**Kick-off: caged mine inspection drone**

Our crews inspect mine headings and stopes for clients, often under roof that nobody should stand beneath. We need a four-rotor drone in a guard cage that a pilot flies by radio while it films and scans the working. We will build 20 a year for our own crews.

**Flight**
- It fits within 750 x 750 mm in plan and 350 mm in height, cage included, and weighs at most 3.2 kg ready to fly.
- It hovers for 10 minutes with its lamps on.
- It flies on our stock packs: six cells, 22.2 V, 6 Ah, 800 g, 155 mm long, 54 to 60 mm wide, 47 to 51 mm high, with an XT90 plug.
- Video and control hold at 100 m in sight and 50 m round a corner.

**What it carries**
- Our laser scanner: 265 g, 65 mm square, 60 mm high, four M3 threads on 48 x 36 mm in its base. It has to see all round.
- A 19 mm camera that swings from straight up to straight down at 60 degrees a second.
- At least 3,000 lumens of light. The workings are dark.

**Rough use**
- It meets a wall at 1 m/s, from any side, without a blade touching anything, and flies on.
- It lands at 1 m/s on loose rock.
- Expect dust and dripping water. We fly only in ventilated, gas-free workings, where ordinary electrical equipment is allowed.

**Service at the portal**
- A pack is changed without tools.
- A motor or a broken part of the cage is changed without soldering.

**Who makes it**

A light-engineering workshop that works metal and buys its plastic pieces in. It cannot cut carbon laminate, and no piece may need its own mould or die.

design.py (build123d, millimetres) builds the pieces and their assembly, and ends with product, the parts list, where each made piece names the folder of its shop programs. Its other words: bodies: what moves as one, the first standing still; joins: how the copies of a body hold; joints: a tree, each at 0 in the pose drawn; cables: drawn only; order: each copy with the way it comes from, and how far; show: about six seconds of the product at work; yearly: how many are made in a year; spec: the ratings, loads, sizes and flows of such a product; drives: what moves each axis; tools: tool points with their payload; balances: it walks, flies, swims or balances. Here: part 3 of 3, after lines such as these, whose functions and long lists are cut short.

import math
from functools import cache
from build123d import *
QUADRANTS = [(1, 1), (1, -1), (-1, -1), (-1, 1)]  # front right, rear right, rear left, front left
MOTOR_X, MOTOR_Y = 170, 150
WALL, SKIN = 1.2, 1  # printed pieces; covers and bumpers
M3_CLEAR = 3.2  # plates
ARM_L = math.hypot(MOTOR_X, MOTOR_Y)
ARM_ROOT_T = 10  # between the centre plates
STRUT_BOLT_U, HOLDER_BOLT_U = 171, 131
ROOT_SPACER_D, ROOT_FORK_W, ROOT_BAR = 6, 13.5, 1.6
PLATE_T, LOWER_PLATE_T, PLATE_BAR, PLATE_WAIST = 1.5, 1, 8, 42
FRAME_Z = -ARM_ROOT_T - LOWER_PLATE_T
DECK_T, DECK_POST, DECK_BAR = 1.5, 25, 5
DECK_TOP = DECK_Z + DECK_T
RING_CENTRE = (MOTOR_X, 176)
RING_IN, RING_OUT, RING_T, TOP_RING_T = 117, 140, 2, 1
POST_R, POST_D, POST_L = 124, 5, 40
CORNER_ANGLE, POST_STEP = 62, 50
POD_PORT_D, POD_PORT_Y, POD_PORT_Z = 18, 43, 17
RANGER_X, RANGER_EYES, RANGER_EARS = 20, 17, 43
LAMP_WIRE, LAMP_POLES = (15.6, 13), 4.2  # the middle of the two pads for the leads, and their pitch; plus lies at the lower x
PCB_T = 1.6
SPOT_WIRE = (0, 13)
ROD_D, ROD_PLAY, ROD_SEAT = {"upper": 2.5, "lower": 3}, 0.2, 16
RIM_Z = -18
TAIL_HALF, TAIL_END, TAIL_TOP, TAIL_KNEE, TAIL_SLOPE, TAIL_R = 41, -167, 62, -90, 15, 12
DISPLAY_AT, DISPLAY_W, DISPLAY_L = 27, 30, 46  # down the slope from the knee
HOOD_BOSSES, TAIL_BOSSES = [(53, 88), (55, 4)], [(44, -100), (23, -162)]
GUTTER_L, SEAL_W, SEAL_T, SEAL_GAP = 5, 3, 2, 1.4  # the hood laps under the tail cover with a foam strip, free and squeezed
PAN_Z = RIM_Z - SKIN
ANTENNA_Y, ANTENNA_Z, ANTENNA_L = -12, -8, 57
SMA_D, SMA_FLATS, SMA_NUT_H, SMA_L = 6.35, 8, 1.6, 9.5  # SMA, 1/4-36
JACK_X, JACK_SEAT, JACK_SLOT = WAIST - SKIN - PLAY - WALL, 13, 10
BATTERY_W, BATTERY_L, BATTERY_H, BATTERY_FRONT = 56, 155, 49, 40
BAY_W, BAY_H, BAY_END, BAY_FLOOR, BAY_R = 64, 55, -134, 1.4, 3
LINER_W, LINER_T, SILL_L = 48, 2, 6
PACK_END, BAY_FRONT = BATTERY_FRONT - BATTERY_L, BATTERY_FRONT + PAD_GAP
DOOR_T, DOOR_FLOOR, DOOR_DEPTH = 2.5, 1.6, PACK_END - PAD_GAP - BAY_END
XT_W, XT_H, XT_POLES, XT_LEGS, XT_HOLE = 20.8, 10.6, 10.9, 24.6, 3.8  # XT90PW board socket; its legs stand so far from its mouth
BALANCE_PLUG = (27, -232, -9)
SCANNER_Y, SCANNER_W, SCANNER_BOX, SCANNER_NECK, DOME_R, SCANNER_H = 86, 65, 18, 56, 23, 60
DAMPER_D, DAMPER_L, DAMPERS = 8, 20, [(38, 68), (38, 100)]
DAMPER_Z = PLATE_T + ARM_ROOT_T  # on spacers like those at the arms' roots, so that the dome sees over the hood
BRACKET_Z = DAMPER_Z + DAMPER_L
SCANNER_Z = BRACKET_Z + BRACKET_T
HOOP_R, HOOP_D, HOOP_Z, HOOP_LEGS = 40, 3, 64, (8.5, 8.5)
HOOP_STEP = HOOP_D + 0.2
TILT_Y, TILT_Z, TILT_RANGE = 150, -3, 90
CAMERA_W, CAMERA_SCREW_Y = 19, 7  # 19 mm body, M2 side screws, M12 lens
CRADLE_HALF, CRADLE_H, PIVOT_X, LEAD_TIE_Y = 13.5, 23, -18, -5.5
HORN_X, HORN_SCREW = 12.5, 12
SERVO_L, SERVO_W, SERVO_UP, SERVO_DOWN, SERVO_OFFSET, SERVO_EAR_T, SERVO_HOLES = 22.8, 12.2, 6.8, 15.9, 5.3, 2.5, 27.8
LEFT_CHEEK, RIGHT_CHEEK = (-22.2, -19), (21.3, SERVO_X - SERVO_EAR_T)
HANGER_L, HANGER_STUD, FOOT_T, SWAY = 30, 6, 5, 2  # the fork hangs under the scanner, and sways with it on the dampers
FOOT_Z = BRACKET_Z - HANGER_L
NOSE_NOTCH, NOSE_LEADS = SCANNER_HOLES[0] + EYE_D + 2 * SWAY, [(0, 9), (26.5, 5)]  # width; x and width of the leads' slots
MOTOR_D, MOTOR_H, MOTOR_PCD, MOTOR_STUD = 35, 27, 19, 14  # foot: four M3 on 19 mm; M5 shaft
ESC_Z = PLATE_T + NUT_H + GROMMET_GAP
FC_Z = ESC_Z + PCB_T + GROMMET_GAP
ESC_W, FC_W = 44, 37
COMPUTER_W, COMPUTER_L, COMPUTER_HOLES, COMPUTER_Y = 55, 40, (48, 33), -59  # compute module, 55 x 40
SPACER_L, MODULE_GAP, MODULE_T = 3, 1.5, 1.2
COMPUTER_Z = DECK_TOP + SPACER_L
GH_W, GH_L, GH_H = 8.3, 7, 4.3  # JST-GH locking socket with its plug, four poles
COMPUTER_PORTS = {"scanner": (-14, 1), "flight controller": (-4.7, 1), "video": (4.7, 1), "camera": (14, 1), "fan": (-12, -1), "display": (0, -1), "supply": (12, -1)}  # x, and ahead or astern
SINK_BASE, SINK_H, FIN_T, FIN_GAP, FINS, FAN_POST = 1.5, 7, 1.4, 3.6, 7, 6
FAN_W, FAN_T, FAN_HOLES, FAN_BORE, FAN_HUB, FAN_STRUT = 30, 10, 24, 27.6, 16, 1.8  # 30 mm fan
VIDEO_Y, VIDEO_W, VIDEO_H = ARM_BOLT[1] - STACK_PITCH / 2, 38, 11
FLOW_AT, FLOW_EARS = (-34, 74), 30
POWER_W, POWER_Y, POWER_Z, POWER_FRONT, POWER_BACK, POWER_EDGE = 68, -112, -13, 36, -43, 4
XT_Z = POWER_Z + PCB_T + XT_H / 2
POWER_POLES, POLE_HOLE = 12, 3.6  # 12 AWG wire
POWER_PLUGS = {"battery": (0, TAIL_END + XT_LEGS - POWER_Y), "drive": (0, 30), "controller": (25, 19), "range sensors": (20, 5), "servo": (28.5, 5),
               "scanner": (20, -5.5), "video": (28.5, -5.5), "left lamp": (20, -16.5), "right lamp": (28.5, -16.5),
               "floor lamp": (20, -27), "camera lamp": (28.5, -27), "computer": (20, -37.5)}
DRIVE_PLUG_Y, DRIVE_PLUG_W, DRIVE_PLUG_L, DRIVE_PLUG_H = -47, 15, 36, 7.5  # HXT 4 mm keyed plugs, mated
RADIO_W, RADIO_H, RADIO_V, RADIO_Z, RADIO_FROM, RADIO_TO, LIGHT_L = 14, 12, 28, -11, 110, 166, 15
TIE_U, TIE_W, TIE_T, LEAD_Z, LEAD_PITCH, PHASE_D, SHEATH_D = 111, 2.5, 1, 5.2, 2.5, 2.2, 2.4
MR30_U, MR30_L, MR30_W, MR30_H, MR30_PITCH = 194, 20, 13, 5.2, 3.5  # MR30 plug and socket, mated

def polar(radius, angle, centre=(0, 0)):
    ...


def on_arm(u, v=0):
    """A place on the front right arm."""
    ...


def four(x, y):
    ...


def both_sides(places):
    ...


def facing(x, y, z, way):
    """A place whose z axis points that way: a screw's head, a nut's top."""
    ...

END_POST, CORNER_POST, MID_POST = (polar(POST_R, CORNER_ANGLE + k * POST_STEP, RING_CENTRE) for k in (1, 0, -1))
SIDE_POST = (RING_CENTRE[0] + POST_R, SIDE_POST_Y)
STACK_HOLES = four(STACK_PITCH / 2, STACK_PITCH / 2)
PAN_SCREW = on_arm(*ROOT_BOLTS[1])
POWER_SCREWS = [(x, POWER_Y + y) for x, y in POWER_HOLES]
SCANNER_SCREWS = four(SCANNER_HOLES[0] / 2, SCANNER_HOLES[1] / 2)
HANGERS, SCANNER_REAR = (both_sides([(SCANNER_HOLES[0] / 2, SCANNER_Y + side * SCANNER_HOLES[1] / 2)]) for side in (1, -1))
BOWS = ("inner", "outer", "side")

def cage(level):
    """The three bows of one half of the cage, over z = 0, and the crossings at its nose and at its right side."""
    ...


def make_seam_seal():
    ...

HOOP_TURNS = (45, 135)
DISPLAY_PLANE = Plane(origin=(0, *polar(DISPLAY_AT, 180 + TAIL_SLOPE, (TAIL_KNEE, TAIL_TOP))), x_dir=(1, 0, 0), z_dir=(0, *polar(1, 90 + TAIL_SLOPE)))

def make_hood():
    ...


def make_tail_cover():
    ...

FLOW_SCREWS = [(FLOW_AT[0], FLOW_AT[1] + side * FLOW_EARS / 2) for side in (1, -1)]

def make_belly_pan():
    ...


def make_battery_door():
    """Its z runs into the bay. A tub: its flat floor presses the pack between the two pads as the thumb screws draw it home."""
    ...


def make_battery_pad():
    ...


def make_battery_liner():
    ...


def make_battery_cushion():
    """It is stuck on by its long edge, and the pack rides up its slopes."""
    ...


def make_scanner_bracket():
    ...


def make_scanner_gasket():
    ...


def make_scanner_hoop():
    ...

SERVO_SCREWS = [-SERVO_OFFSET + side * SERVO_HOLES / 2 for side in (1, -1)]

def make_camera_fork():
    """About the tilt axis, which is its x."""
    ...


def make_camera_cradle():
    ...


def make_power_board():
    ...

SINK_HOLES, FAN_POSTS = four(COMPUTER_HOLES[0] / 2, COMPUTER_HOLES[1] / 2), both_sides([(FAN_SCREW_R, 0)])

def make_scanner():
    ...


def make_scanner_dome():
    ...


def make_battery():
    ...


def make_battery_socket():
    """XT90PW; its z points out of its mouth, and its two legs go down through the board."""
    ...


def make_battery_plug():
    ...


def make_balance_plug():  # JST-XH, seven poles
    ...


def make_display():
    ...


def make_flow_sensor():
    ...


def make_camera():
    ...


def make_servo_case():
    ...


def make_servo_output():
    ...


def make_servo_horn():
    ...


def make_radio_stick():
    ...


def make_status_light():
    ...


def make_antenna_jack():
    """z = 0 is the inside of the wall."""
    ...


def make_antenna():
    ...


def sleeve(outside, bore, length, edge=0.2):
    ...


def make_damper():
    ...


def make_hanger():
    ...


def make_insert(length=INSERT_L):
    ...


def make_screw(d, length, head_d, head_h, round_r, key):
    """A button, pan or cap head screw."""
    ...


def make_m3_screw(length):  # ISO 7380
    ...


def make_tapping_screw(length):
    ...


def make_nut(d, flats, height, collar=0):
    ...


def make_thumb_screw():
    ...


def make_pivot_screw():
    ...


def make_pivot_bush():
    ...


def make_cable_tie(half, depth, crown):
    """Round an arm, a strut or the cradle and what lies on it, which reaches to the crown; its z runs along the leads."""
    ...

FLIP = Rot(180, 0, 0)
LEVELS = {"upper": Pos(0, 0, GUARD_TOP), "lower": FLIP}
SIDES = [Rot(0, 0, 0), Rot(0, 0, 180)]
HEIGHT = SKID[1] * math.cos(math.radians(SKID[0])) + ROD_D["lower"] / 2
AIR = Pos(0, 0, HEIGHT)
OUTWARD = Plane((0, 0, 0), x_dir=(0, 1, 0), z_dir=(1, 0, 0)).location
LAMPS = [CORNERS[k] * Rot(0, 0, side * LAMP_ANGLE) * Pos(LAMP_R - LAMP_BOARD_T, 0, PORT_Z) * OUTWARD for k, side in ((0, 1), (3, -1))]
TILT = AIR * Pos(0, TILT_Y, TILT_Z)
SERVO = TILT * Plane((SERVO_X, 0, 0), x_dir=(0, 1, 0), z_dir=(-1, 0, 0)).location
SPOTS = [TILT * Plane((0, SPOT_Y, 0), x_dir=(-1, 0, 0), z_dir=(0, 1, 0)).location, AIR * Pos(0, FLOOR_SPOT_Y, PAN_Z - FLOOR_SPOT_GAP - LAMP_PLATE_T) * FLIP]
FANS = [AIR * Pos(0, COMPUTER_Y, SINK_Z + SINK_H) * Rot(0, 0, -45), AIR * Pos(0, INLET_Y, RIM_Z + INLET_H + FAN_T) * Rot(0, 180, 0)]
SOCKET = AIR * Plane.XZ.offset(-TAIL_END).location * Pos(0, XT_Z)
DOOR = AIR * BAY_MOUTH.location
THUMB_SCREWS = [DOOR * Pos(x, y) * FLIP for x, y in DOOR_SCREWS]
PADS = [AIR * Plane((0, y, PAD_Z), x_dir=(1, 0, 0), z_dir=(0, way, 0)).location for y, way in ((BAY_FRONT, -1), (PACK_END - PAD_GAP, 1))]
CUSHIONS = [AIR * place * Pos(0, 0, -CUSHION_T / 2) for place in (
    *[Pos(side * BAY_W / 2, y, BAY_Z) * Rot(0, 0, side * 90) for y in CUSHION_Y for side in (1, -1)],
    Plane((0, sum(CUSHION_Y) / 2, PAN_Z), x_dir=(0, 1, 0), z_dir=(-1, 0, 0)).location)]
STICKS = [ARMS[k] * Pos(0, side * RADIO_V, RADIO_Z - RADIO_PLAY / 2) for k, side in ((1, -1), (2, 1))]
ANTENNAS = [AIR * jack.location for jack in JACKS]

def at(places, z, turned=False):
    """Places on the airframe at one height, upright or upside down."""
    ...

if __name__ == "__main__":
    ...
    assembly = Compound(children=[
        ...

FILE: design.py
        STICKS[0] * Pos(RADIO_FROM, 0) * make_radio_stick(),  # Telemetry radio-1
        STICKS[0] * Pos(RADIO_TO, 0) * make_status_light(),  # Blue light-1
        STICKS[1] * Pos(RADIO_FROM, 0) * make_radio_stick(),  # Control receiver-1
        STICKS[1] * Pos(RADIO_TO, 0) * make_status_light(),  # Red light-1

        *[p * sleeve(ROOT_SPACER_D, M3_CLEAR, ARM_ROOT_T) for p in at(both_sides(DAMPERS), PLATE_T)],  # Damper spacer
        *[p * make_damper() for p in at(both_sides(DAMPERS), DAMPER_Z)],  # Scanner damper
        *[p * make_m3_screw(16) for p in at(both_sides(DAMPERS), 0, True)],  # Damper screw
        AIR * Pos(0, SCANNER_Y, BRACKET_Z) * make_scanner_bracket(),  # Scanner bracket-1
        *[p * make_m3_screw(6) for p in at(both_sides(DAMPERS), SCANNER_Z)],  # Bracket screw
        AIR * Pos(0, SCANNER_Y, SCANNER_Z) * make_scanner(),  # Scanner-1
        AIR * Pos(0, SCANNER_Y, SCANNER_Z + SCANNER_H - DOME_R - 1) * make_scanner_dome(),  # Scanner dome-1
        *[p * make_m3_screw(6) for p in at(SCANNER_REAR, BRACKET_Z, True)],  # Scanner screw
        *[p * make_hanger() for p in at(HANGERS, BRACKET_Z)],  # Camera hanger
        AIR * Pos(0, SCANNER_Y, SCANNER_Z + SCANNER_BOX) * make_scanner_gasket(),  # Scanner gasket-1

        TILT * make_camera_fork(),  # Camera fork-1
        *[p * make_m3_screw(10) for p in at(HANGERS, FOOT_Z - FOOT_T, True)],  # Fork screw
        TILT * facing(LEFT_CHEEK[1], 0, 0, (1, 0, 0)) * make_pivot_bush(),  # Pivot bush-1
        SERVO * make_servo_case(),  # Servo case-1
        SERVO * make_servo_output(),  # Servo output-1
        *[SERVO * Pos(x, 0) * FLIP * make_screw(2, 6.5, 3.8, 1.65, 0.7, 1.5) for x in SERVO_SCREWS],  # Servo screw
        TILT * make_camera_cradle(),  # Camera cradle-1
        TILT * make_camera(),  # Camera-1
        *[TILT * facing(side * CRADLE_HALF, CAMERA_SCREW_Y, 0, (side, 0, 0)) * make_screw(2, 8, 3.8, 2, 0.2, 1.5) for side in (1, -1)],  # Camera screw
        TILT * Plane.XZ.offset(-LEAD_TIE_Y).location * Pos(0, CRADLE_H / 2) * make_cable_tie(CRADLE_HALF, CRADLE_H, (CRADLE_HALF - 1, 1.4)),  # Lamp lead tie-1
        TILT * Pos(HORN_X, 0) * OUTWARD * make_servo_horn(),  # Servo horn-1
        TILT * facing(HORN_X + 1.5, 0, -HORN_SCREW, (1, 0, 0)) * make_tapping_screw(6.5),  # Horn screw-1
        TILT * facing(PIVOT_X, 0, 0, (-1, 0, 0)) * make_insert(6),  # Pivot insert-1
        TILT * facing(PIVOT_X, 0, 0, (-1, 0, 0)) * make_pivot_screw(),  # Pivot screw-1

        AIR * make_belly_pan(),  # Belly pan-1
        *[p * make_insert() for p in [*at(four(*PAN_SCREW), FRAME_Z), *at(POWER_SCREWS, POWER_Z)]],  # Post insert
        *[p * make_insert(6) for p in THUMB_SCREWS],  # Door insert
        *[p * make_m3_screw(18) for p in at(four(*PAN_SCREW), PLATE_T)],  # Pan screw
        AIR * Pos(0, POWER_Y, POWER_Z) * make_power_board(),  # Power board-1
        *[p * make_m3_screw(6) for p in at(POWER_SCREWS, POWER_Z + PCB_T)],  # Power board screw
        SOCKET * make_battery_socket(),  # Battery socket-1
        AIR * Pos(*FLOW_AT, PAN_Z) * FLIP * Rot(0, 0, 90) * make_flow_sensor(),  # Flow sensor-1
        *[p * make_tapping_screw(6.5) for p in at(FLOW_SCREWS, PAN_Z - 2, True)],  # Flow sensor screw
        AIR * make_hood(),  # Hood-1
        AIR * make_seam_seal(),  # Seam seal-1
        *[p * make_insert() for p in at(both_sides(HOOD_BOSSES), RIM_Z, True)],  # Hood insert
        *[AIR * Pos(0, SCANNER_Y, HOOP_Z + k * HOOP_STEP) * Rot(0, 0, turn) * make_scanner_hoop() for k, turn in enumerate(HOOP_TURNS)],  # Scanner hoop
        *[p * make_antenna_jack() for p in ANTENNAS],  # Antenna jack
        *[p * Pos(0, 0, WALL) * make_nut(SMA_D, SMA_FLATS, SMA_NUT_H) for p in ANTENNAS],  # Antenna nut
        *[p * Pos(0, 0, WALL + SMA_NUT_H) * make_antenna() for p in ANTENNAS],  # Antenna
        AIR * make_tail_cover(),  # Tail cover-1
        *[p * make_insert() for p in at(both_sides(TAIL_BOSSES), RIM_Z, True)],  # Tail cover insert
        AIR * DISPLAY_PLANE.offset(-SKIN).location * make_display(),  # Display-1
        *[p * make_m3_screw(6) for p in at(both_sides([*HOOD_BOSSES, *TAIL_BOSSES]), PAN_Z, True)],  # Cover screw
        *[p * make_battery_pad() for p in PADS],  # Battery pad
        *[p * make_battery_cushion() for p in CUSHIONS],  # Battery cushion
        AIR * Pos(0, BATTERY_FRONT - (BATTERY_L + 1) / 2, PAN_Z - BAY_H) * make_battery_liner(),  # Battery liner-1
        AIR * Pos(0, BATTERY_FRONT - BATTERY_L / 2, PAN_Z - BAY_H + LINER_T + BATTERY_H / 2) * make_battery(),  # Battery-1
        DOOR * make_battery_door(),  # Battery door-1
        *[p * Pos(0, 0, DOOR_T) * make_thumb_screw() for p in THUMB_SCREWS],  # Thumb screw
        SOCKET * make_battery_plug(),  # Battery plug-1
        AIR * Pos(BALANCE_PLUG) * make_balance_plug(),  # Balance plug-1
    ])


# ---------------------------------------------------------------- the product

def copies(name, count):
    return [f"{name}-{k}" for k in range(1, count + 1)]


def aloft(x, y, z):
    return [x, y, z + HEIGHT]


def heading(place, way=(0, 0, 1)):
    """A direction of that place, in the product."""
    return [round(v, 4) for v in (place * Pos(*way)).position - place.position]


def made(folder, material, finish):
    return {"folder": folder, "material": material, "finish": finish}


def plate(folder):
    return made(folder, "aluminium 7075-T6", ANODISED)


def printed(folder, finish="#1d1e21 plastic"):
    return made(folder, "PA12", finish)


def bought(name, material, finish, grams, **more):
    return {"bought": name, "material": material, "finish": finish, "grams": grams, **more}


def tapped(d, pitch, start, end, male=False):
    return {"male": male, "d": d, "pitch": pitch, "from": list(start), "to": list(end)}


def standard(name):
    """Stainless, against the mine's water; what has no lock nut goes into its metal thread with threadlocker."""
    return {"bought": name, "finish": "stainless steel"}


def screw(length):
    return standard(f"ISO7380 M3x{length}")


def standoff(length, grams):
    return bought(f"knurled aluminium standoff M3 x {length}, threaded, outside 5", "aluminium 6061-T6", "#7a1418 paint", grams, threads=[tapped(3, 0.5, (0, 0, 0), (0, 0, length))])


def rod(level, kind):
    length = cage(level)[kind].path().length
    return bought(f"pultruded carbon rod {ROD_D[level]} x {length:.0f}", "carbon fibre", "#101012 plastic", round(length * math.pi * ROD_D[level] ** 2 / 4 * 0.00155, 1), flexible=True)


MOTOR = "brushless outrunner motor 2812, 900 KV, 6S, 30 A, shaft M5"
SERVO_NAME = "hobby servo micro 13 g, waterproof, metal gears, 0.18 N m"
SCANNER = "laser scanner 360 deg with inertial unit, 12 V 6.5 W"
FAN = "axial fan 30 x 30 x 10, 5 V, 7 m3/h"
TAPPING, INSERT = standard("TAPPING 2.2x6.5"), {"bought": "INSERT M3x4"}
BLACK, ALLOY, ANODISED = "black plastic", "aluminium 6061-T6", "black anodised"

pieces = {
    "Arm": plate("arm"),
    "Lower plate": plate("lower_plate"),
    "Upper plate": plate("upper_plate"),
    "Deck": plate("deck"),
    "Lower ring": plate("lower_ring"),
    "Upper ring": plate("upper_ring"),
    "Front bumper": printed("front_bumper"),
    "Rear bumper": printed("rear_bumper"),
    "Side pod": printed("side_pod"),
    "Upper socket": printed("upper_socket"),
    "Lower socket": printed("lower_socket"),
    "Radio holder": printed("radio_holder"),
    "Hood": printed("hood", "#2a2c30 plastic"),
    "Tail cover": printed("tail_cover", "#2a2c30 plastic"),
    "Belly pan": printed("belly_pan"),
    "Battery door": printed("battery_door"),
    "Camera fork": printed("camera_fork"),
    "Camera cradle": printed("camera_cradle"),
    "Scanner bracket": plate("scanner_bracket"),
    "Scanner hoop": made("scanner_hoop", "aluminium 5052-H32", ANODISED),
    "Heat sink": {**made("heat_sink", ALLOY, ANODISED), "threads": [tapped(3, 0.5, (x, y, 0), (x, y, SINK_H)) for x, y in FAN_POSTS]},
    "Lamp plate": made("lamp_plate", "aluminium 5052-H32", ANODISED),
    "Spot plate": made("spot_plate", "aluminium 5052-H32", ANODISED),
    "Scanner gasket": made("scanner_gasket", "foam", "black rubber"),
    "Battery pad": made("battery_pad", "foam", "black rubber"),
    "Battery liner": made("battery_liner", "foam", "black rubber"),
    "Battery cushion": made("battery_cushion", "foam", "black rubber"),
    "Power board": made("power_board", "FR4", "green plastic"),
    "Lamp board": made("lamp_board", "FR4", BLACK),
    "Spot board": made("spot_board", "FR4", BLACK),

    "Motor base": bought(MOTOR, ALLOY, ANODISED, 9, threads=[tapped(3, 0.5, (*polar(MOTOR_PCD / 2, 90 * k), 0), (*polar(MOTOR_PCD / 2, 90 * k), 4.5)) for k in range(4)]),
    "Motor stator": bought(MOTOR, "electrical steel M270-35A", "steel", 20),
    "Motor winding": bought(MOTOR, "copper", "copper", 15),
    "Motor bearing": bought(MOTOR, "bearing steel 100Cr6", "steel", 1),
    "Motor magnet ring": bought(MOTOR, "mild steel S235", "black paint", 25),
    "Motor bell": bought(MOTOR, ALLOY, ANODISED, 9, threads=[tapped(5, 0.8, (0, 0, MOTOR_H), (0, 0, MOTOR_H + MOTOR_STUD), True)]),
    "Anticlockwise propeller": bought("propeller 9 x 4.5, anticlockwise, glass-filled nylon", "PA6-GF30", "#26272a plastic", 11),
    "Clockwise propeller": bought("propeller 9 x 4.5, clockwise, glass-filled nylon", "PA6-GF30", "#26272a plastic", 11),
    **{f"{level.title()} {kind} rod": rod(level, kind) for level in LEVELS for kind in BOWS},
    "Battery": bought("lithium polymer pack 6S, 22.2 V, 6 Ah, 25 C", "lithium polymer", BLACK, 800),
    "Battery plug": bought("XT90-S anti-spark plug, 90 A peak", "PA6", "#e8a317 plastic", 8),
    "Battery socket": bought("XT90PW-M board socket, right angle, 90 A peak", "PA6", "#e8a317 plastic", 9),
    "Drive plug": bought("HXT 4 mm keyed plugs, mated pair, 90 A peak", "PA6", "#b3181c plastic", 7),
    "Balance plug": bought("JST-XH plug, 7 poles", "PA6", "white plastic", 0.6),
    "Speed controller": bought("four-channel speed controller 6S, 4 x 50 A, 30.5 x 30.5, conformally coated", "FR4", BLACK, 14),
    "Flight controller": bought("flight controller with inertial unit and barometer, 5 V 1.5 W, 30.5 x 30.5, conformally coated", "FR4", BLACK, 8),
    "Computer": bought("compute module 55 x 40 on a carrier with locking sockets, 7 to 28 V 8 W, conformally coated", "FR4", "green plastic", 30),
    "Fan frame": bought(FAN, "PBT-GF30", BLACK, 5.2),
    "Fan rotor": bought(FAN, "PBT-GF30", "dark grey plastic", 3.6),
    "Seam seal": bought(f"self-adhesive closed-cell foam tape {SEAL_W} x {SEAL_T}", "foam", "black rubber", 0.2),
    "Thermal pad": bought("self-adhesive thermal pad 15 x 15 x 2, 6 W/mK", "silicone", "grey rubber", 1.2),

    "Video radio": bought("video and data radio 5.8 GHz, 12 V 5 W, 30.5 x 30.5", ALLOY, ANODISED, 28, threads=[tapped(3, 0.5, (x, y, 0), (x, y, 6)) for x, y in STACK_HOLES]),
    "Antenna jack": bought("SMA bulkhead jack with coaxial lead", "brass C360", "brass", 2.5, threads=[tapped(SMA_D, 0.706, (0, 0, 0), (0, 0, SMA_L), True)]),
    "Antenna nut": bought("SMA panel nut 1/4-36", "brass C360", "brass", 0.3, threads=[tapped(SMA_D, 0.706, (0, 0, 0), (0, 0, SMA_NUT_H))]),
    "Antenna": bought("whip antenna 5.8 GHz, SMA", "TPU", "black rubber", 5, threads=[tapped(SMA_D, 0.706, (0, 0, 0), (0, 0, SMA_L - 2))]),
    "Telemetry radio": bought("telemetry radio stick 868 MHz, 5 V 0.5 W", "ABS", BLACK, 8),
    "Blue light": bought("telemetry radio stick 868 MHz, 5 V 0.5 W", "PC", "#1f3cff plastic", 1.5),
    "Control receiver": bought("control receiver stick 2.4 GHz, 5 V 0.3 W", "ABS", BLACK, 8),
    "Red light": bought("control receiver stick 2.4 GHz, 5 V 0.3 W", "PC", "#b01818 plastic", 1.5),
    "Display": bought("status display 1.9 inch, 5 V 0.3 W", "glass", "#a9bccb plastic", 9),
    "Scanner": bought(SCANNER, ALLOY, "#3a3c40 paint", 230, threads=[tapped(3, 0.5, (x, y, 0), (x, y, 6)) for x, y in SCANNER_SCREWS]),
    "Scanner dome": bought(SCANNER, "PC", "#0c1016 plastic", 35),
    "Scanner damper": bought("rubber buffer mount 8 x 20 M3, two tapped holes", "rubber NR", "black rubber", 2.5,
                             threads=[tapped(3, 0.5, (0, 0, z), (0, 0, z + way * 5.5)) for z, way in ((0, 1), (DAMPER_L, -1))]),
    "Range sensor": bought("laser range sensor 8 m, 5 V 0.35 W", "ABS", BLACK, 5),
    "Flow sensor": bought("optical flow and range sensor, 5 V 0.5 W", "ABS", BLACK, 4.5),
    "Camera": bought("camera 19 mm with M12 lens, 5 V 1 W", "ABS", BLACK, 9,
                     threads=[tapped(2, 0.4, (side * CAMERA_W / 2, CAMERA_SCREW_Y, 0), (side * (CAMERA_W / 2 - 5), CAMERA_SCREW_Y, 0)) for side in (1, -1)]),
    "Servo case": bought(SERVO_NAME, "ABS", BLACK, 12.4),
    "Servo output": bought(SERVO_NAME, "brass C360", "brass", 0.6),
    "Servo horn": bought("servo horn, single arm, 21 teeth", "PA6", BLACK, 0.3),
    "Lamp lens": bought("LED collimator lens 20 mm, 60 deg", "PC", "clear", 2),
    "Spot lens": bought("LED collimator lens 11 mm, 60 deg", "PC", "clear", 0.5),
    "Guard standoff": standoff(POST_L, 1.6),
    "Deck standoff": standoff(DECK_POST, 1),
    "Camera hanger": bought(f"aluminium hexagon standoff M3 x {HANGER_L}, male and female", ALLOY, ANODISED, 2.1,
                            threads=[tapped(3, 0.5, (0, 0, 0), (0, 0, HANGER_STUD), True), tapped(3, 0.5, (0, 0, -HANGER_L), (0, 0, 8 - HANGER_L))]),
    **{name: bought(f"aluminium round spacer M3 x {ARM_ROOT_T}, plain, outside {ROOT_SPACER_D}", ALLOY, "aluminium", 0.5) for name in ("Root spacer", "Damper spacer")},
    "Computer spacer": bought(f"nylon spacer 2.7 x 5 x {SPACER_L}", "PA6", "white plastic", 0.05),
    "Stack grommet": bought("silicone grommet M3, 6 x 4", "silicone", "blue rubber", 0.1),
    **{name: bought("cable tie 2.5 x 160, nylon, 80 N", "PA6", BLACK, 0.35, flexible=True) for name in ("Cable tie", "Plug tie", "Lamp lead tie")},
    **{name: bought("cable tie 2.5 x 100, nylon, 80 N", "PA6", BLACK, 0.15, flexible=True) for name in ("Strut tie", "Upper end tie", "Upper flank tie", "Lower end tie", "Lower flank tie")},
    "Motor plug": bought("MR30 plug and socket, three poles, 30 A", "PA6", BLACK, 2.4),
    "Pivot bush": bought("flanged plain bush 4 x 5.5 x 4", "acetal (POM)", "dark grey plastic", 0.1),
    "Pivot screw": bought("shoulder screw 4 x 6, M3, 12.9", "alloy steel 42CrMo4", "blackened steel", 1.7, threads=[tapped(3, 0.5, (0, 0, 0), (0, 0, -7), True)]),
    "Thumb screw": bought("knurled thumb screw M3 x 10, with collar, head 12 x 7.5, with a nylon locking patch", "stainless steel 303", "blackened steel", 3.7,
                          threads=[tapped(3, 0.5, (0, 0, 0), (0, 0, -10), True)]),

    "Stack bolt": screw(35),
    **{name: screw(18) for name in ("Arm bolt", "Pan screw")},
    "Damper screw": screw(16),
    **{name: screw(14) for name in ("Strut bolt", "Holder bolt", "Sink fan screw")},
    "Lower socket screw": screw(12),
    **{name: screw(10) for name in ("Upper socket screw", "Fork screw")},
    **{name: screw(8) for name in ("Motor screw", "Ring screw")},
    **{name: screw(6) for name in ("Deck screw", "Video radio screw", "Bracket screw", "Scanner screw", "Power board screw", "Cover screw")},
    **{name: TAPPING for name in ("Range sensor screw", "Horn screw", "Flow sensor screw", "Spot screw")},
    "Servo screw": standard("TAPPING 2x6.5"),
    "Lamp screw": standard("TAPPING 2.2x9.5"),
    "Inlet fan screw": standard("TAPPING 2.9x16"),
    **{name: INSERT for name in ("Post insert", "Hood insert", "Tail cover insert")},
    **{name: {"bought": "INSERT M3x6"} for name in ("Pivot insert", "Door insert")},
    "Computer screw": standard("ISO4762 M2.5x16"),
    "Computer nut": standard("ISO4032 M2.5"),
    "Camera screw": standard("ISO4762 M2x8"),
    "Stack nut": standard("ISO4032 M3"),
    "Stack lock nut": standard("ISO10511 M3"),
    "Strut nut": standard("ISO10511 M3"),
    "Propeller nut": bought("flanged lock nut M5, nylon insert, aluminium, flange 12", "aluminium 7075-T6", ANODISED, 0.7, threads=[tapped(5, 0.8, (0, 0, 0), (0, 0, 4.7))]),
}

ROTORS = ["front right rotor", "rear right rotor", "rear left rotor", "front left rotor"]
PROPELLERS = ["Anticlockwise propeller-1", "Clockwise propeller-1", "Anticlockwise propeller-2", "Clockwise propeller-2"]


def cage_joins(level):
    """Nothing in the cage is glued: with its ties cut, a rod springs out of its sockets, to be changed or to let the hood off."""
    name, joins = level.title(), []
    for side, other in ((1, 2), (2, 1)):
        joins += [[f"{name} end tie-{side}", f"{name} {kind} rod-{side}", "tie"] for kind in BOWS[:2]]
        joins += [[f"{name} flank tie-{side}", f"{name} {held}", "tie"] for held in [f"inner rod-{side}", f"outer rod-{other}", f"side rod-{side}"][:len(cage(level)["flank"])]]
    return joins


joins = [
    *cage_joins("upper"),
    *cage_joins("lower"),
    # the knurled inserts are set in with heat
    *[[insert, host, "press"] for name, count, host in (("Pivot insert", 1, "Camera cradle-1"), ("Post insert", 8, "Belly pan-1"),
                                                        ("Door insert", 2, "Belly pan-1"), ("Hood insert", 4, "Hood-1"), ("Tail cover insert", 4, "Tail cover-1")) for insert in copies(name, count)],
    ["Pivot bush-1", "Camera fork-1", "press"],  # pushed in by hand, and needs no grip: its flange is shut in between cheek and cradle
    ["Servo horn-1", "Servo output-1", "press"],  # pushed onto the spline, and kept there by the cradle
    ["Battery plug-1", "Battery socket-1", "press"],  # held by its sprung contacts, and pulled by hand
    *[[lens, f"Lamp board-{k // 3 + 1}", "glue"] for k, lens in enumerate(copies("Lamp lens", 6))],
    *[[lens, f"Spot board-{k // 2 + 1}", "glue"] for k, lens in enumerate(copies("Spot lens", 4))],
    ["Battery socket-1", "Power board-1", "solder"],
    ["Seam seal-1", "Hood-1", "glue"],
    *[[hoop, "Hood-1", "glue"] for hoop in copies("Scanner hoop", 2)],
    ["Telemetry radio-1", "Radio holder-1", "glue"],
    ["Control receiver-1", "Radio holder-2", "glue"],
    ["Display-1", "Tail cover-1", "glue"],
    *[[foam, "Belly pan-1", "glue"] for foam in ("Battery pad-1", "Battery liner-1", *copies("Battery cushion", 5))],
    ["Battery pad-2", "Battery door-1", "glue"],
    ["Scanner gasket-1", "Scanner-1", "glue"],
    ["Thermal pad-1", "Computer-1", "glue"],
    *[[f"{lamp} plate-{k}", f"{lamp} board-{k}", "glue"] for lamp in ("Lamp", "Spot") for k in (1, 2)],  # insulating thermal tape
    *[[f"{tie}-{k}", f"Arm-{k}", "tie"] for k in range(1, 5) for tie in ("Cable tie", "Plug tie")],
    *[[f"Motor plug-{k}", f"Arm-{k}", "glue"] for k in range(1, 5)],  # only its socket half is taped down; the tie over it keeps both halves mated
    ["Lamp lead tie-1", "Camera cradle-1", "tie"],
    ["Drive plug-1", "Upper plate-1", "glue"],  # only its front half is taped down
    *[[tie, f"Lower ring-{k // 2 + 1}", "tie"] for k, tie in enumerate(copies("Strut tie", 4))],
]

# ---------------------------------------------------------------- order of assembly

ABOVE, BELOW, RIGHT, LEFT, AHEAD, BEHIND = [0, 0, 1], [0, 0, -1], [1, 0, 0], [-1, 0, 0], [0, 1, 0], [0, -1, 0]


def put(what, way=None, travel=30):
    step = {"put": [what] if isinstance(what, str) else list(what)}
    return {**step, "from": way, "travel": travel} if way else step


def group(name, way, travel, *steps):
    return [{"group": name, "steps": list(steps)}, put(f"@{name}", way, travel)]


def motor(k):
    return [*[f"Motor {part}-{k}" for part in ("base", "stator", "winding", "magnet ring", "bell")], f"Motor bearing-{2 * k - 1}", f"Motor bearing-{2 * k}"]


def cage_steps(level, way):
    name, steps = level.title(), []
    for k, kind in enumerate(BOWS):
        for side, turn in enumerate(SIDES):
            bow = cage(level)[kind]
            path, place = bow.path(), AIR * LEVELS[level] * turn * bow.plane.location
            ends = [put(f"{name} socket-{4 * k + 2 * side + end + 1}", heading(place, (path % end) * (2 * end - 1)), 20) for end in (0, 1)]
            steps += group(f"{level} {kind} bow {side + 1}", way, 160, put(f"{name} {kind} rod-{side + 1}"), *ends)
        steps.append(put(copies(f"{name} socket screw", 12)[4 * k:4 * k + 4], way, 12))
    return [*steps, {"put": [*copies(f"{name} end tie", 2), *copies(f"{name} flank tie", 2)], "in_place": "tied"}]


def spot_steps(k):
    out, back = heading(SPOTS[k]), heading(SPOTS[k], BELOW)
    return [*group(f"spot {k + 1}", out, 20, put(f"Spot board-{k + 1}"), put(copies("Spot lens", 4)[2 * k:2 * k + 2], out, 10), put(f"Spot plate-{k + 1}", back, 10)),
            put(copies("Spot screw", 4)[2 * k:2 * k + 2], out, 10)]


def lamp_steps(k):
    out, back = heading(LAMPS[k]), heading(LAMPS[k], BELOW)
    lamp = group(f"lamp {k + 1}", back, 30, put(f"Lamp board-{k + 1}"), put(copies("Lamp lens", 6)[3 * k:3 * k + 3], out, 10), put(f"Lamp plate-{k + 1}", back, 10))
    return group(f"front bumper {k + 1}", ABOVE, 50, put(f"Front bumper-{k + 1}"), *lamp, put(copies("Lamp screw", 4)[2 * k:2 * k + 2], back, 10))


def pod_steps(k, inward):
    return group(f"side pod {k + 1}", ABOVE, 50, put(f"Side pod-{k + 1}"), put(f"Range sensor-{k + 1}", inward), put(copies("Range sensor screw", 4)[2 * k:2 * k + 2], inward, 10))


order = [
    put("Lower plate-1"),
    put(copies("Root spacer", 4), ABOVE),
    put(copies("Arm", 4), ABOVE),
    put("Upper plate-1", ABOVE),
    put([*copies("Arm bolt", 4), *copies("Stack bolt", 4)], BELOW, 40),
    put([*copies("Deck standoff", 4), *copies("Stack nut", 4)], ABOVE),
    *[put(motor(k), ABOVE) for k in range(1, 5)],
    put(copies("Motor screw", 16), BELOW, 12),
    put(copies("Lower ring", 2), ABOVE, 60),
    put([*copies("Strut bolt", 8), *copies("Holder bolt", 2)], ABOVE, 15),
    *[step for k, stick in enumerate((["Telemetry radio-1", "Blue light-1"], ["Control receiver-1", "Red light-1"]))
      for step in group(f"radio {k + 1}", BELOW, 30, put(f"Radio holder-{k + 1}"), put(stick, heading(STICKS[k], RIGHT), 60))],
    put(copies("Strut nut", 10), BELOW, 10),
    put(copies("Stack grommet", 12)[:4], ABOVE),
    put("Speed controller-1", ABOVE),
    put(copies("Stack grommet", 12)[4:8], ABOVE),
    put("Flight controller-1", ABOVE),
    put(copies("Stack grommet", 12)[8:], ABOVE),
    put(copies("Stack lock nut", 4), ABOVE, 15),
    put("Drive plug-1", ABOVE),
    put(copies("Damper spacer", 4), ABOVE),
    put(copies("Scanner damper", 4), ABOVE),
    put(copies("Damper screw", 4), BELOW, 20),
    *group("belly", BELOW, 60,
           put("Belly pan-1"),
           put(copies("Post insert", 8), ABOVE, 8),
           put(copies("Door insert", 2), BEHIND, 8),
           *group("power board", ABOVE, 30, put("Power board-1"), put("Battery socket-1", ABOVE)),
           put(copies("Power board screw", 4), ABOVE, 10),
           put(["Fan frame-2", "Fan rotor-2"], ABOVE),
           put(copies("Inlet fan screw", 2), ABOVE, 20),
           put("Flow sensor-1", BELOW),
           put(copies("Flow sensor screw", 2), BELOW, 10),
           *spot_steps(1),
           put("Antenna jack-1", LEFT, 12), put("Antenna nut-1", RIGHT, 12), put("Antenna-1", RIGHT, 12),
           put("Antenna jack-2", RIGHT, 12), put("Antenna nut-2", LEFT, 12), put("Antenna-2", LEFT, 12),
           put("Battery pad-1", BEHIND, 190),
           {"put": ["Battery liner-1"], "path": [[0, 0, 2 * LINER_T], [0, -190, 0]]},
           *[put(cushion, BEHIND, 190) for cushion in copies("Battery cushion", 5)]),
    put(copies("Pan screw", 4), ABOVE, 15),
    *group("deck", ABOVE, 40,
           put("Deck-1"),
           put(copies("Computer spacer", 8)[:4], ABOVE),
           put("Computer-1", ABOVE),
           put([*copies("Computer spacer", 8)[4:], "Thermal pad-1"], ABOVE),
           put("Heat sink-1", ABOVE),
           put(copies("Computer screw", 4), ABOVE, 20),
           put(copies("Computer nut", 4), BELOW, 10),
           put(["Fan frame-1", "Fan rotor-1"], ABOVE),
           put(copies("Sink fan screw", 2), ABOVE, 20),
           put("Video radio-1", ABOVE),
           put(copies("Video radio screw", 4), BELOW, 10)),
    put(copies("Deck screw", 4), ABOVE, 10),
    *group("scanner", ABOVE, 60,
           put(["Scanner-1", "Scanner dome-1"]),
           put("Scanner bracket-1", BELOW),
           put([*copies("Scanner screw", 2), *copies("Camera hanger", 2)], BELOW, 10),
           put("Scanner gasket-1", ABOVE, 50),
           *group("camera mount", BELOW, 40,
                  put("Camera fork-1"),
                  put("Pivot bush-1", RIGHT, 8),
                  *group("camera", AHEAD, 40,
                         put("Camera cradle-1"),
                         put("Pivot insert-1", LEFT, 8),
                         put("Servo horn-1", RIGHT, 8),
                         put("Horn screw-1", RIGHT, 8),
                         put("Camera-1", AHEAD),
                         put("Camera screw-1", RIGHT, 10),
                         put("Camera screw-2", LEFT, 10),
                         *spot_steps(0),
                         {"put": ["Lamp lead tie-1"], "in_place": "tied"}),
                  put("Pivot screw-1", LEFT, 15),
                  put(["Servo case-1", "Servo output-1"], RIGHT),
                  put(copies("Servo screw", 2), RIGHT, 10)),
           put(copies("Fork screw", 2), BELOW, 12)),
    put(copies("Bracket screw", 4), ABOVE, 10),
    put(copies("Motor plug", 4), ABOVE, 10),
    {"put": [*copies("Cable tie", 4), *copies("Plug tie", 4), *copies("Strut tie", 4)], "in_place": "tied"},
    *group("hood", ABOVE, 130,
           put("Hood-1"),
           put(copies("Hood insert", 4), BELOW, 8),
           *[put(hoop, ABOVE) for hoop in copies("Scanner hoop", 2)],
           put("Seam seal-1", ABOVE, 70)),
    *group("tail cover", ABOVE, 90,
           put("Tail cover-1"),
           put(copies("Tail cover insert", 4), BELOW, 8),
           put("Display-1", heading(DISPLAY_PLANE.location, BELOW), 10)),
    put(copies("Cover screw", 8), BELOW, 10),
    put(copies("Guard standoff", 16), ABOVE),
    put(copies("Ring screw", 8)[4:], BELOW, 12),
    *cage_steps("lower", BELOW),
    *lamp_steps(0), *lamp_steps(1),
    put(copies("Rear bumper", 2), ABOVE, 50),
    *pod_steps(0, LEFT), *pod_steps(1, RIGHT),
    put(copies("Upper ring", 2), ABOVE),
    put(copies("Ring screw", 8)[:4], ABOVE, 12),
    put(PROPELLERS, ABOVE),
    put(copies("Propeller nut", 4), ABOVE, 12),
    *cage_steps("upper", ABOVE),
    {"group": "door", "steps": [put("Battery door-1"), put("Battery pad-2", AHEAD, 15)]},
    put("Battery-1", BEHIND, 170),
    put("@door", BEHIND, 30),
    put(copies("Thumb screw", 2), BEHIND, 12),
    put(["Battery plug-1", "Balance plug-1"], BEHIND, 15),
]

# ---------------------------------------------------------------- cables inside the housing

RED_LEAD, BLACK_LEAD = "#b3181c rubber", "black rubber"
SHEATH, PAIR, SIGNAL = [BLACK_LEAD], [RED_LEAD, BLACK_LEAD], ["dark grey rubber"]
THREE_CORES, FOUR_CORES = PAIR + SIGNAL, PAIR + SIGNAL * 2


def leads(d, finishes, *points, tilting=0, splay=()):
    """Wires side by side through these places on the airframe, one for each finish; so many of the first places turn with the camera.
    Where they part or cross at the first places, splay gives the step from one wire to the next."""
    spots = [Vector(p) for p in points]
    runs = [(b - a).normalized() for a, b in zip(spots, spots[1:])]
    ways = [runs[0], *[(a + b).normalized() for a, b in zip(runs, runs[1:])], runs[-1]]
    sides = [Vector(1, 0, 0) if abs(ways[0].X) < 0.7 else Vector(0, 1, 0)]
    for way in ways:
        level = way.cross(Vector(0, 0, 1))
        sides.append((level * level.dot(sides[-1]) if abs(way.Z) < 0.3 else sides[-1] - way * sides[-1].dot(way)).normalized())
    steps = [*splay, *[side * d for side in sides[1 + len(splay):]]]
    return [{"d": d, "finish": finish, "through": [[body, [round(v, 2) for v in aloft(*(spot + step * (k - (len(finishes) - 1) / 2)))], [round(v, 3) for v in way]]
                                                   for body, spot, step, way in zip(["camera"] * tilting + ["airframe"] * len(spots), spots, steps, ways)]}
            for k, finish in enumerate(finishes)]


def in_quadrant(sx, sy, points):
    return [(sx * x, sy * y, z) for x, y, z in points]


def along_arm(v, *stations):
    return [(*on_arm(u, v), z) for u, z in stations]


def along_strut(post, share, z, aside=0):
    node = Vector(on_arm(STRUT_BOLT_U))
    run = Vector(post) - node
    return tuple(node + run * share + Vector(-run.Y, run.X).normalized() * aside + Vector(0, 0, z))


def from_plug(name, rise, aside=0):
    x, y = POWER_PLUGS[name]
    return [(x + aside, POWER_Y + y, POWER_Z + PCB_T), (x + aside, POWER_Y + y, rise)]


def from_port(name, reach):
    x, way = COMPUTER_PORTS[name]
    return [(x, COMPUTER_Y + way * (COMPUTER_L / 2 + out), COMPUTER_Z - GH_H / 2) for out in (0, reach)]


def on_airframe(place, x, y, z):
    return tuple((AIR.inverse() * place * Pos(x, y, z)).position)


def phase_lead(sx, sy, k):
    """From the speed controller to the plug on the arm, and from there to the motor."""
    v = k * LEAD_PITCH
    start = [(ESC_W / 2 - 1, 8 + 1.2 * v, ESC_Z + PCB_T + 1.1), (27, 12 + 1.2 * v, ESC_Z + PCB_T + 1), (*on_arm(44, v - 4), 8)]
    run = along_arm(v, (58, LEAD_Z), (75, 4), (98, 1.6), (TIE_U, PHASE_D / 2 + 0.1), (HOLDER_BOLT_U, 3), (152, 4.4), (STRUT_BOLT_U, LEAD_Z))
    inner, outer = along_arm(k * MR30_PITCH, *[(MR30_U + end * MR30_L / 2, MR30_H / 2) for end in (-1, 1)])
    return [wire for way in ([*start, *run, inner], [outer, *along_arm(0.9 * v, (ARM_L - 12.5, 2.2))]) for wire in leads(PHASE_D, SHEATH, *in_quadrant(sx, sy, way))]


def lamp_lead(k, side, pole):
    """From the power board, over the front arm and along the end strut to the lamp's two pads."""
    shift, v = 0.7 * pole, 2 * LEAD_PITCH + 0.7 * pole + 0.4
    inside = [(side * (30 + shift), -60, 19), (side * (27 + shift), -30, 20), (side * (27 + shift), 0, 21), (side * (28 + shift), 22, 16)]
    outside = [(*on_arm(52, v), 8), *along_arm(v, (66, LEAD_Z), (92, 1.8), (TIE_U, 0.8), (150, 2.5)), along_strut(END_POST, 0.08, 3.6, shift), along_strut(END_POST, 0.3, 3.2, shift),
               along_strut(END_POST, 0.5, 2.9, shift), along_strut(END_POST, 0.84, 3.5, shift), (*polar(POST_R - 6 + shift, CORNER_ANGLE + POST_STEP - 6, RING_CENTRE), 5)]
    pad = LAMP_WIRE[0] - pole * LAMP_POLES / 2
    end = [on_airframe(LAMPS[k], pad + side * along, LAMP_WIRE[1] - down, -back) for along, down, back in ((16, 8, 11), (5, 2, 9), (0.5, 0, 4), (0, 0, 0))]
    start = [*from_plug(("right lamp", "left lamp")[k], 4, -pole), (20 + 10 * side + shift, -112, 18), (6 + 24 * side + shift, -86, 19)]
    return leads(1.3, [PAIR[pole < 0]], *start, *inside, *in_quadrant(side, 1, outside), *end)


def behind_spot(k, *distances):
    """Places behind a spot's two pads, and at each the step from plus to minus."""
    return [on_airframe(SPOTS[k], *SPOT_WIRE, -back) for back in distances], [Vector(heading(SPOTS[k], RIGHT)) * LAMP_POLES] * len(distances)


def camera_lamp_lead():
    """From its pads, with half a twist to the tie on the cradle, and in a loop to the power board."""
    pads, splay = behind_spot(0, 0, 2)
    x, z = CRADLE_HALF - 2.7, TILT_Z + CRADLE_H / 2 + 0.65
    tied = [(x, TILT_Y + LEAD_TIE_Y + y, z) for y in (4, -1.5)]
    loop = [(10, 135, 3), (7, 132.5, -6), (6, 133, -15), (10, 135, -23), (17, 135, -23), (19, 135, -16), (14, 132, -11), (4, 129, NOSE_LEAD_Z)]
    return leads(1.3, PAIR, *pads, (x / 2, TILT_Y + 6, z + 1), *tied, *loop, (2, 119, NOSE_LEAD_Z), (9, 104, -6), (19, 90, -9), *under_frame("camera lamp", 22)[::-1],
                 tilting=5, splay=[*splay, Vector(0, 0, 2)])


def floor_lamp_lead():
    """From its pads, up through the pan's floor and back to the power board."""
    pads, splay = behind_spot(1, 0, 5)
    return leads(1.3, PAIR, *pads, on_airframe(SPOTS[1], *SPOT_WIRE, -10), (7, 93, -8), (16, 89, -10), *under_frame("floor lamp", 19)[::-1], splay=[*splay, Vector(1, 1, -1)])


def ranger_lead(side):
    """Sheathed wherever it lies in the open; inside, its supply goes to a fuse shared by both sides and its signals to the flight controller."""
    v, pod_x, split = -2.5 * LEAD_PITCH, SIDE_POST[0] + RANGER_X - 2, (36, 16, 12)
    way = [split, (*on_arm(49, v), 8.5), *along_arm(v, (62, 6), (78, 4), (96, 1.8), (TIE_U, 1.3), (156, 3.6)),
           along_strut(SIDE_POST, 0.1, 4.4), along_strut(SIDE_POST, 0.3, 3.5), along_strut(SIDE_POST, 0.5, 3.25), along_strut(SIDE_POST, 0.82, 4), (SIDE_POST[0] - 9, 44, 7), (SIDE_POST[0] - 8, 20, 14),
           (pod_x - 19, 3, RING_T + POD_PORT_Z - 1), (pod_x - 9, 0, RING_T + POD_PORT_Z), (pod_x, 0, RING_T + POD_PORT_Z)]
    supply = [(side * 15 + 5, -92, 13), (side * 22, -66, 14), (side * 24, -36, 15), (side * 26, -18, 15), (side * 31, -12.5, 14)]
    return [*leads(SHEATH_D, SHEATH, *in_quadrant(side, -1, way)),
            *leads(0.9, SIGNAL * 2, *in_quadrant(side, -1, [(FC_W / 2 - 0.2, 5.5, PLUG_Z), (25, 7, PLUG_Z), split])),
            *leads(0.9, PAIR, *from_plug("range sensors", 2), *supply, *in_quadrant(side, -1, [split]))]


def stick_lead(side):
    """In at one window of the arm's wall, past the housing's rim, and out at the next."""
    weave = [(RADIO_FROM, 25.5, RADIO_Z), (106, 24, RADIO_Z), (102, 19, -10), (98, 13, -9.5), (91, 10, -8.5), (85, 12.5, -7.5), (81, 18, -6.5), (77, 24, -6)]
    way = [*[(*on_arm(u, v), z) for u, v, z in weave], (35, 70, -5), (26, 66, -1), (18, 57, 11), (10, 34, PLUG_Z), (5.5, 25, PLUG_Z), (5.5, FC_W / 2 - 0.2, PLUG_Z)]
    return leads(0.9, FOUR_CORES, *in_quadrant(side, -1, way))


def antenna_lead(side):
    way = [(VIDEO_W / 2, 2, VIDEO_Z), (30, 2, VIDEO_Z), (45, 1, 24), (49, 0, 8), (48.5, 0, -1), (43, 0, -6), (37, -6, -7), (43, ANTENNA_Y, ANTENNA_Z), (JACK_X - 6, ANTENNA_Y, ANTENNA_Z)]
    return leads(1.2, SHEATH, *in_quadrant(side, 1, way))


def heavy_leads(side, finish):
    """One pole: pack to plug, power board to drive plug, drive plug to the pads under the speed controller. All are soldered on the bench."""
    x, pad, pole, level = side * XT_POLES / 2, side * POWER_POLES / 2, side * DRIVE_PLUG_W / 4, PLATE_T + DRIVE_PLUG_H / 2
    loop = [(*polar(16, angle, (x + 16, -207)), 2.4 * side - 18 - angle / 25) for angle in range(0, -181, -30)]
    rise = level - POWER_Z - PCB_T
    bend = [(pad + (pole - pad) * angle / 90, *polar(rise, 180 - angle, (POWER_Y + POWER_PLUGS["drive"][1] + rise, POWER_Z + PCB_T))) for angle in range(0, 91, 15)]
    return [
        *leads(4.4, [finish], (x, PACK_END, LEADS_Z), (x, -140, LEADS_Z), (x + 22, -174, -27 + side), *loop, (x, -195, XT_Z - 1.5 + side), (x, TAIL_END - 18, XT_Z)),
        *leads(4, [finish], *bend),
        *leads(4, [finish], (pole, DRIVE_PLUG_Y + DRIVE_PLUG_L / 2, level), (pole, 4 - ESC_W / 2, ESC_Z - 2)),
    ]


def under_frame(name, x):
    """From a plug of the power board, forward between the pan and the lower plate."""
    plug_y = POWER_Y + POWER_PLUGS[name][1]
    return [*from_plug(name, 0), (x, plug_y + 9, 7), (x, -84, 3), (x, -68, -10), (x, -56, -14.5), (x, -45, -15), (x, 45, -15), (x, 78, -13)]


PLUG_Z, VIDEO_Z, LEADS_Z = FC_Z + PCB_T + 1.8, DECK_TOP + VIDEO_H / 2, -31
SCANNER_PLUG = (SCANNER_Y - SCANNER_W / 2 - 5, SCANNER_Z + SCANNER_BOX / 2)
SERVO_SPLIT, NOSE_LEAD_Z = (22, 88, -11), FOOT_Z - FOOT_T - SWAY - 3.5

# Rails
#   22.2 V, 28 A in hover, 75 A peak: pack, XT90 plug (the isolator), 100 A fuse and shunts on the power board, 12 AWG pair with the drive plug, speed controller
#   22.2 V, a fuse each: computer (and through it camera, display and the fan on its sink); four lamps, 27 W and 3500 lm in all, each with its own
#     constant-current driver; they are off until the flight controller switches them on, and it does so only while the rotors draw air over their fins
#   Each of the three converters has a fuse before and behind it
#   5 V, 0.6 A: flight controller and control receiver, and nothing else
#   5 V, 1.5 A, a fuse each: both range sensors; servo; the flight controller's other ports (flow sensor, telemetry stick, inlet fan)
#   12 V, 1 A, a fuse each: scanner; video radio
# Motors: one 50 A channel of the speed controller each, three 18 AWG phases along the arm through an MR30 plug; no encoder, speed from the back-EMF
# Pack: it has no cut-off of its own, which would drop the drone; the flight controller reads its volts and amps, limits the current, warns and lands
# Stop: the transmitter's kill switch reaches the flight controller through the control receiver, and cuts all four channels
# The computer loads the flight controller's firmware, so the hood stays on for that
cables = [
    *heavy_leads(-1, RED_LEAD), *heavy_leads(1, BLACK_LEAD),
    *leads(3, [RED_LEAD], (12, PACK_END, LEADS_Z), (12, -140, LEADS_Z), (24, -175, -24), (BALANCE_PLUG[0] + 1, -205, BALANCE_PLUG[2] - 2),
           (BALANCE_PLUG[0], -218, BALANCE_PLUG[2]), (BALANCE_PLUG[0], BALANCE_PLUG[1] + 4, BALANCE_PLUG[2])),
    *[wire for sx, sy in QUADRANTS for k in (-1, 0, 1) for wire in phase_lead(sx, sy, k)],
    *[wire for k, side in enumerate((1, -1)) for pole in (1, -1) for wire in lamp_lead(k, side, pole)],
    *[wire for cable in (ranger_lead, stick_lead, antenna_lead) for side in (1, -1) for wire in cable(side)],
    # speed controller to flight controller: return, four throttle lines, telemetry
    *leads(0.6, SHEATH + SIGNAL * 5, (0, 21.3, ESC_Z + 3), (0, 24, ESC_Z + 3), (0, 28, FC_Z + 2), (0, 25, FC_Z + 8), (0, 17, FC_Z + 10), (0, 11, FC_Z + 8.5), (0, 9, FC_Z + PCB_T + 3.5)),
    # power board to flight controller, computer, scanner, video radio, servo and floor lamp
    *leads(0.9, [RED_LEAD, *SIGNAL * 3, *PAIR], *from_plug("controller", 0), (30, -80, 11), (38, -55, 14), (40, -20, 19), (38, -2, 19), (28, 5.5, 17), (FC_W / 2 - 0.2, 5.5, PLUG_Z)),
    *leads(1.3, PAIR, *from_plug("computer", 6), (16, -135, 23), (12, -110, 28), *from_port("supply", 8)[::-1]),
    *leads(1.3, PAIR, *from_plug("scanner", 6), (24, -102, 21), (34, -72, 22), (43, -40, 22), (43, 16, 22), (39, 37, 27), (29, 47, 38), (20, *SCANNER_PLUG), (11, *SCANNER_PLUG)),
    *leads(1.3, PAIR, *from_plug("video", 12), (31, -104, 28), (35, -74, VIDEO_Z), (37, -30, VIDEO_Z), (36, 4, VIDEO_Z + 3), (28, 12, VIDEO_Z + 1), (VIDEO_W / 2, 12, VIDEO_Z)),
    *leads(0.9, PAIR, *under_frame("servo", 25), SERVO_SPLIT),
    *floor_lamp_lead(),
    # computer to scanner, flight controller, video radio and its fan
    *leads(SHEATH_D, SHEATH, *from_port("scanner", 4), (-19, -24, 32), (-27, -8, 37), (-30, 20, 38), (-29, 40, 40), (-20, *SCANNER_PLUG), (-11, *SCANNER_PLUG)),
    *leads(0.9, SHEATH + SIGNAL * 2, *from_port("flight controller", 4), (-10, -28, 24), (-24, -20, 21), (-31, -3, 19), (-26, 5.5, PLUG_Z), (0.2 - FC_W / 2, 5.5, PLUG_Z)),
    *leads(0.9, FOUR_CORES, *from_port("video", 5), (4.7, -18, VIDEO_Z), (4.7, VIDEO_Y - VIDEO_W / 2, VIDEO_Z)),
    *leads(1, PAIR, on_airframe(FANS[0], 0, -FAN_W / 2, 1), (-15, -74, 47), (-15, -84, 45), (-13, -92, 38), (-12, -90, 30), *from_port("fan", 5)[::-1]),
    # the display's lead lies in a loop, so that the tail cover lifts clear before it is unplugged
    *leads(0.9, FOUR_CORES, *from_port("display", 10), (-3, -115, 16), (-12, -142, 10), (-24, -148, 14), (-28, -130, 18), (-22, -112, 26), (-10, -120, 33), (-7, -135, 35), (0, -134, 40),
           *[tuple(DISPLAY_PLANE.from_local_coords((0, DISPLAY_L / 4 - GH_L / 2 - out, -SKIN - 3.5 - GH_H / 2))) for out in (8, 0)]),
    # flow sensor, inlet fan and the servo's signal to the flight controller
    *leads(0.9, FOUR_CORES, (*FLOW_AT, PAN_Z), (*FLOW_AT, -13), (-27, 70, -3), (-18, 60, 8), (-7, 36, PLUG_Z), (-5.5, 25, PLUG_Z), (-5.5, FC_W / 2 - 0.2, PLUG_Z)),
    *leads(1, PAIR, on_airframe(FANS[1], 0, -FAN_W / 2, 1), (1, 48, -3), (5, 38, 3), (7, 30, 12), (7, 24, PLUG_Z), (7, FC_W / 2 - 0.2, PLUG_Z)),
    *leads(0.9, THREE_CORES, *[on_airframe(SERVO, -SERVO_OFFSET - SERVO_L / 2 - out, 0, 2.5 - SERVO_DOWN) for out in (0, 2)], (39, 128.5, -7), (35, 128.5, -10), (NOSE_LEADS[1][0] + 3, 127, -10),
           (NOSE_LEADS[1][0] + 0.5, 122, NOSE_LEAD_Z), (24, 106, -10), SERVO_SPLIT),
    *leads(0.9, SIGNAL, SERVO_SPLIT, (20, 74, -2), (13, 56, 9), (5, 32, PLUG_Z), (4, FC_W / 2 - 0.2, PLUG_Z)),
    # camera and its lamp: each lead hangs in a loop behind the cradle
    *leads(0.7, FOUR_CORES, (0, TILT_Y - 10, TILT_Z), (0, 135, -5), (-1, 132.5, -11), (-5, 135, -19), (-12, 135, -21), (-15, 135, -15), (-10, 132, -10.5), (-3, 128, NOSE_LEAD_Z), (-2, 118, NOSE_LEAD_Z),
           (4, 104, -6), (17, 86, 3), (21, 60, 12), (24, 40, 24), (25, 30, 33), (25, 10, 38), (23, -12, 36), (16, -26, 32), *from_port("camera", 4)[::-1], tilting=1),
    *camera_lamp_lead(),
]


def spin(turns):
    return {rotor: (-1) ** k * 360 * turns for k, rotor in enumerate(ROTORS)}


product = {
    "name": "Caged mine inspection drone",
    "yearly": 20,
    "balances": True,
    "pieces": pieces,
    "bodies": {
        "airframe": ["Lower plate-1"],
        **{rotor: [f"Motor magnet ring-{k}", f"Motor bell-{k}", propeller, f"Propeller nut-{k}"] for k, (rotor, propeller) in enumerate(zip(ROTORS, PROPELLERS), 1)},
        "camera": ["Camera cradle-1", "Camera-1", *copies("Camera screw", 2), "Servo horn-1", "Horn screw-1", "Servo output-1", "Pivot insert-1", "Pivot screw-1",
                   "Spot board-1", "Spot plate-1", "Lamp lead tie-1", *copies("Spot lens", 2), *copies("Spot screw", 2)],
    },
    "joins": joins,
    "joints": [
        *[{"name": rotor, "type": "hinge", "on": "airframe", "moves": rotor, "at": aloft(sx * MOTOR_X, sy * MOTOR_Y, MOTOR_H), "axis": [0, 0, 1]} for rotor, (sx, sy) in zip(ROTORS, QUADRANTS)],
        {"name": "camera tilt", "type": "hinge", "on": "airframe", "moves": "camera", "at": aloft(0, TILT_Y, TILT_Z), "axis": [1, 0, 0], "range": [-TILT_RANGE, TILT_RANGE]},
    ],
    "drives": [
        *[{"joint": rotor, "by": [f"Motor stator-{k}", f"Motor magnet ring-{k}"], "rated": 0.16, "peak": 0.27, "speed": 69000} for k, rotor in enumerate(ROTORS, 1)],
        {"joint": "camera tilt", "by": ["Servo case-1", "Servo output-1"], "rated": 0.06, "peak": 0.18, "speed": 60},
    ],
    "tools": [{"on": "Camera cradle-1", "at": aloft(0, TILT_Y + CAMERA_SCREW_Y, TILT_Z), "payload_kg": 0.02},
              {"on": "Scanner bracket-1", "at": aloft(0, SCANNER_Y, SCANNER_Z), "payload_kg": 0.3}],
    "cables": cables,
    "order": order,
    "show": [
        {"move": spin(2), "seconds": 1.2},
        {"light": True, "seconds": 0.3},
        {"move": {**spin(7), "camera tilt": 80}, "seconds": 1.5, "steady": True},
        {"move": {**spin(14), "camera tilt": -80}, "seconds": 2, "steady": True},
        {"move": {**spin(18), "camera tilt": 0}, "seconds": 1.2, "steady": True},
    ],
    "spec": {
        "grams": 2500,
        "volts": 22.2, "watts": 615, "run_hours": 0.17,
        "loads": [*[{"on": base, "newtons": 15, "way": ABOVE} for base in copies("Motor base", 4)],  # full thrust
                  {"on": "Battery socket-1", "newtons": 60, "way": AHEAD}],  # plugging in
    },
}
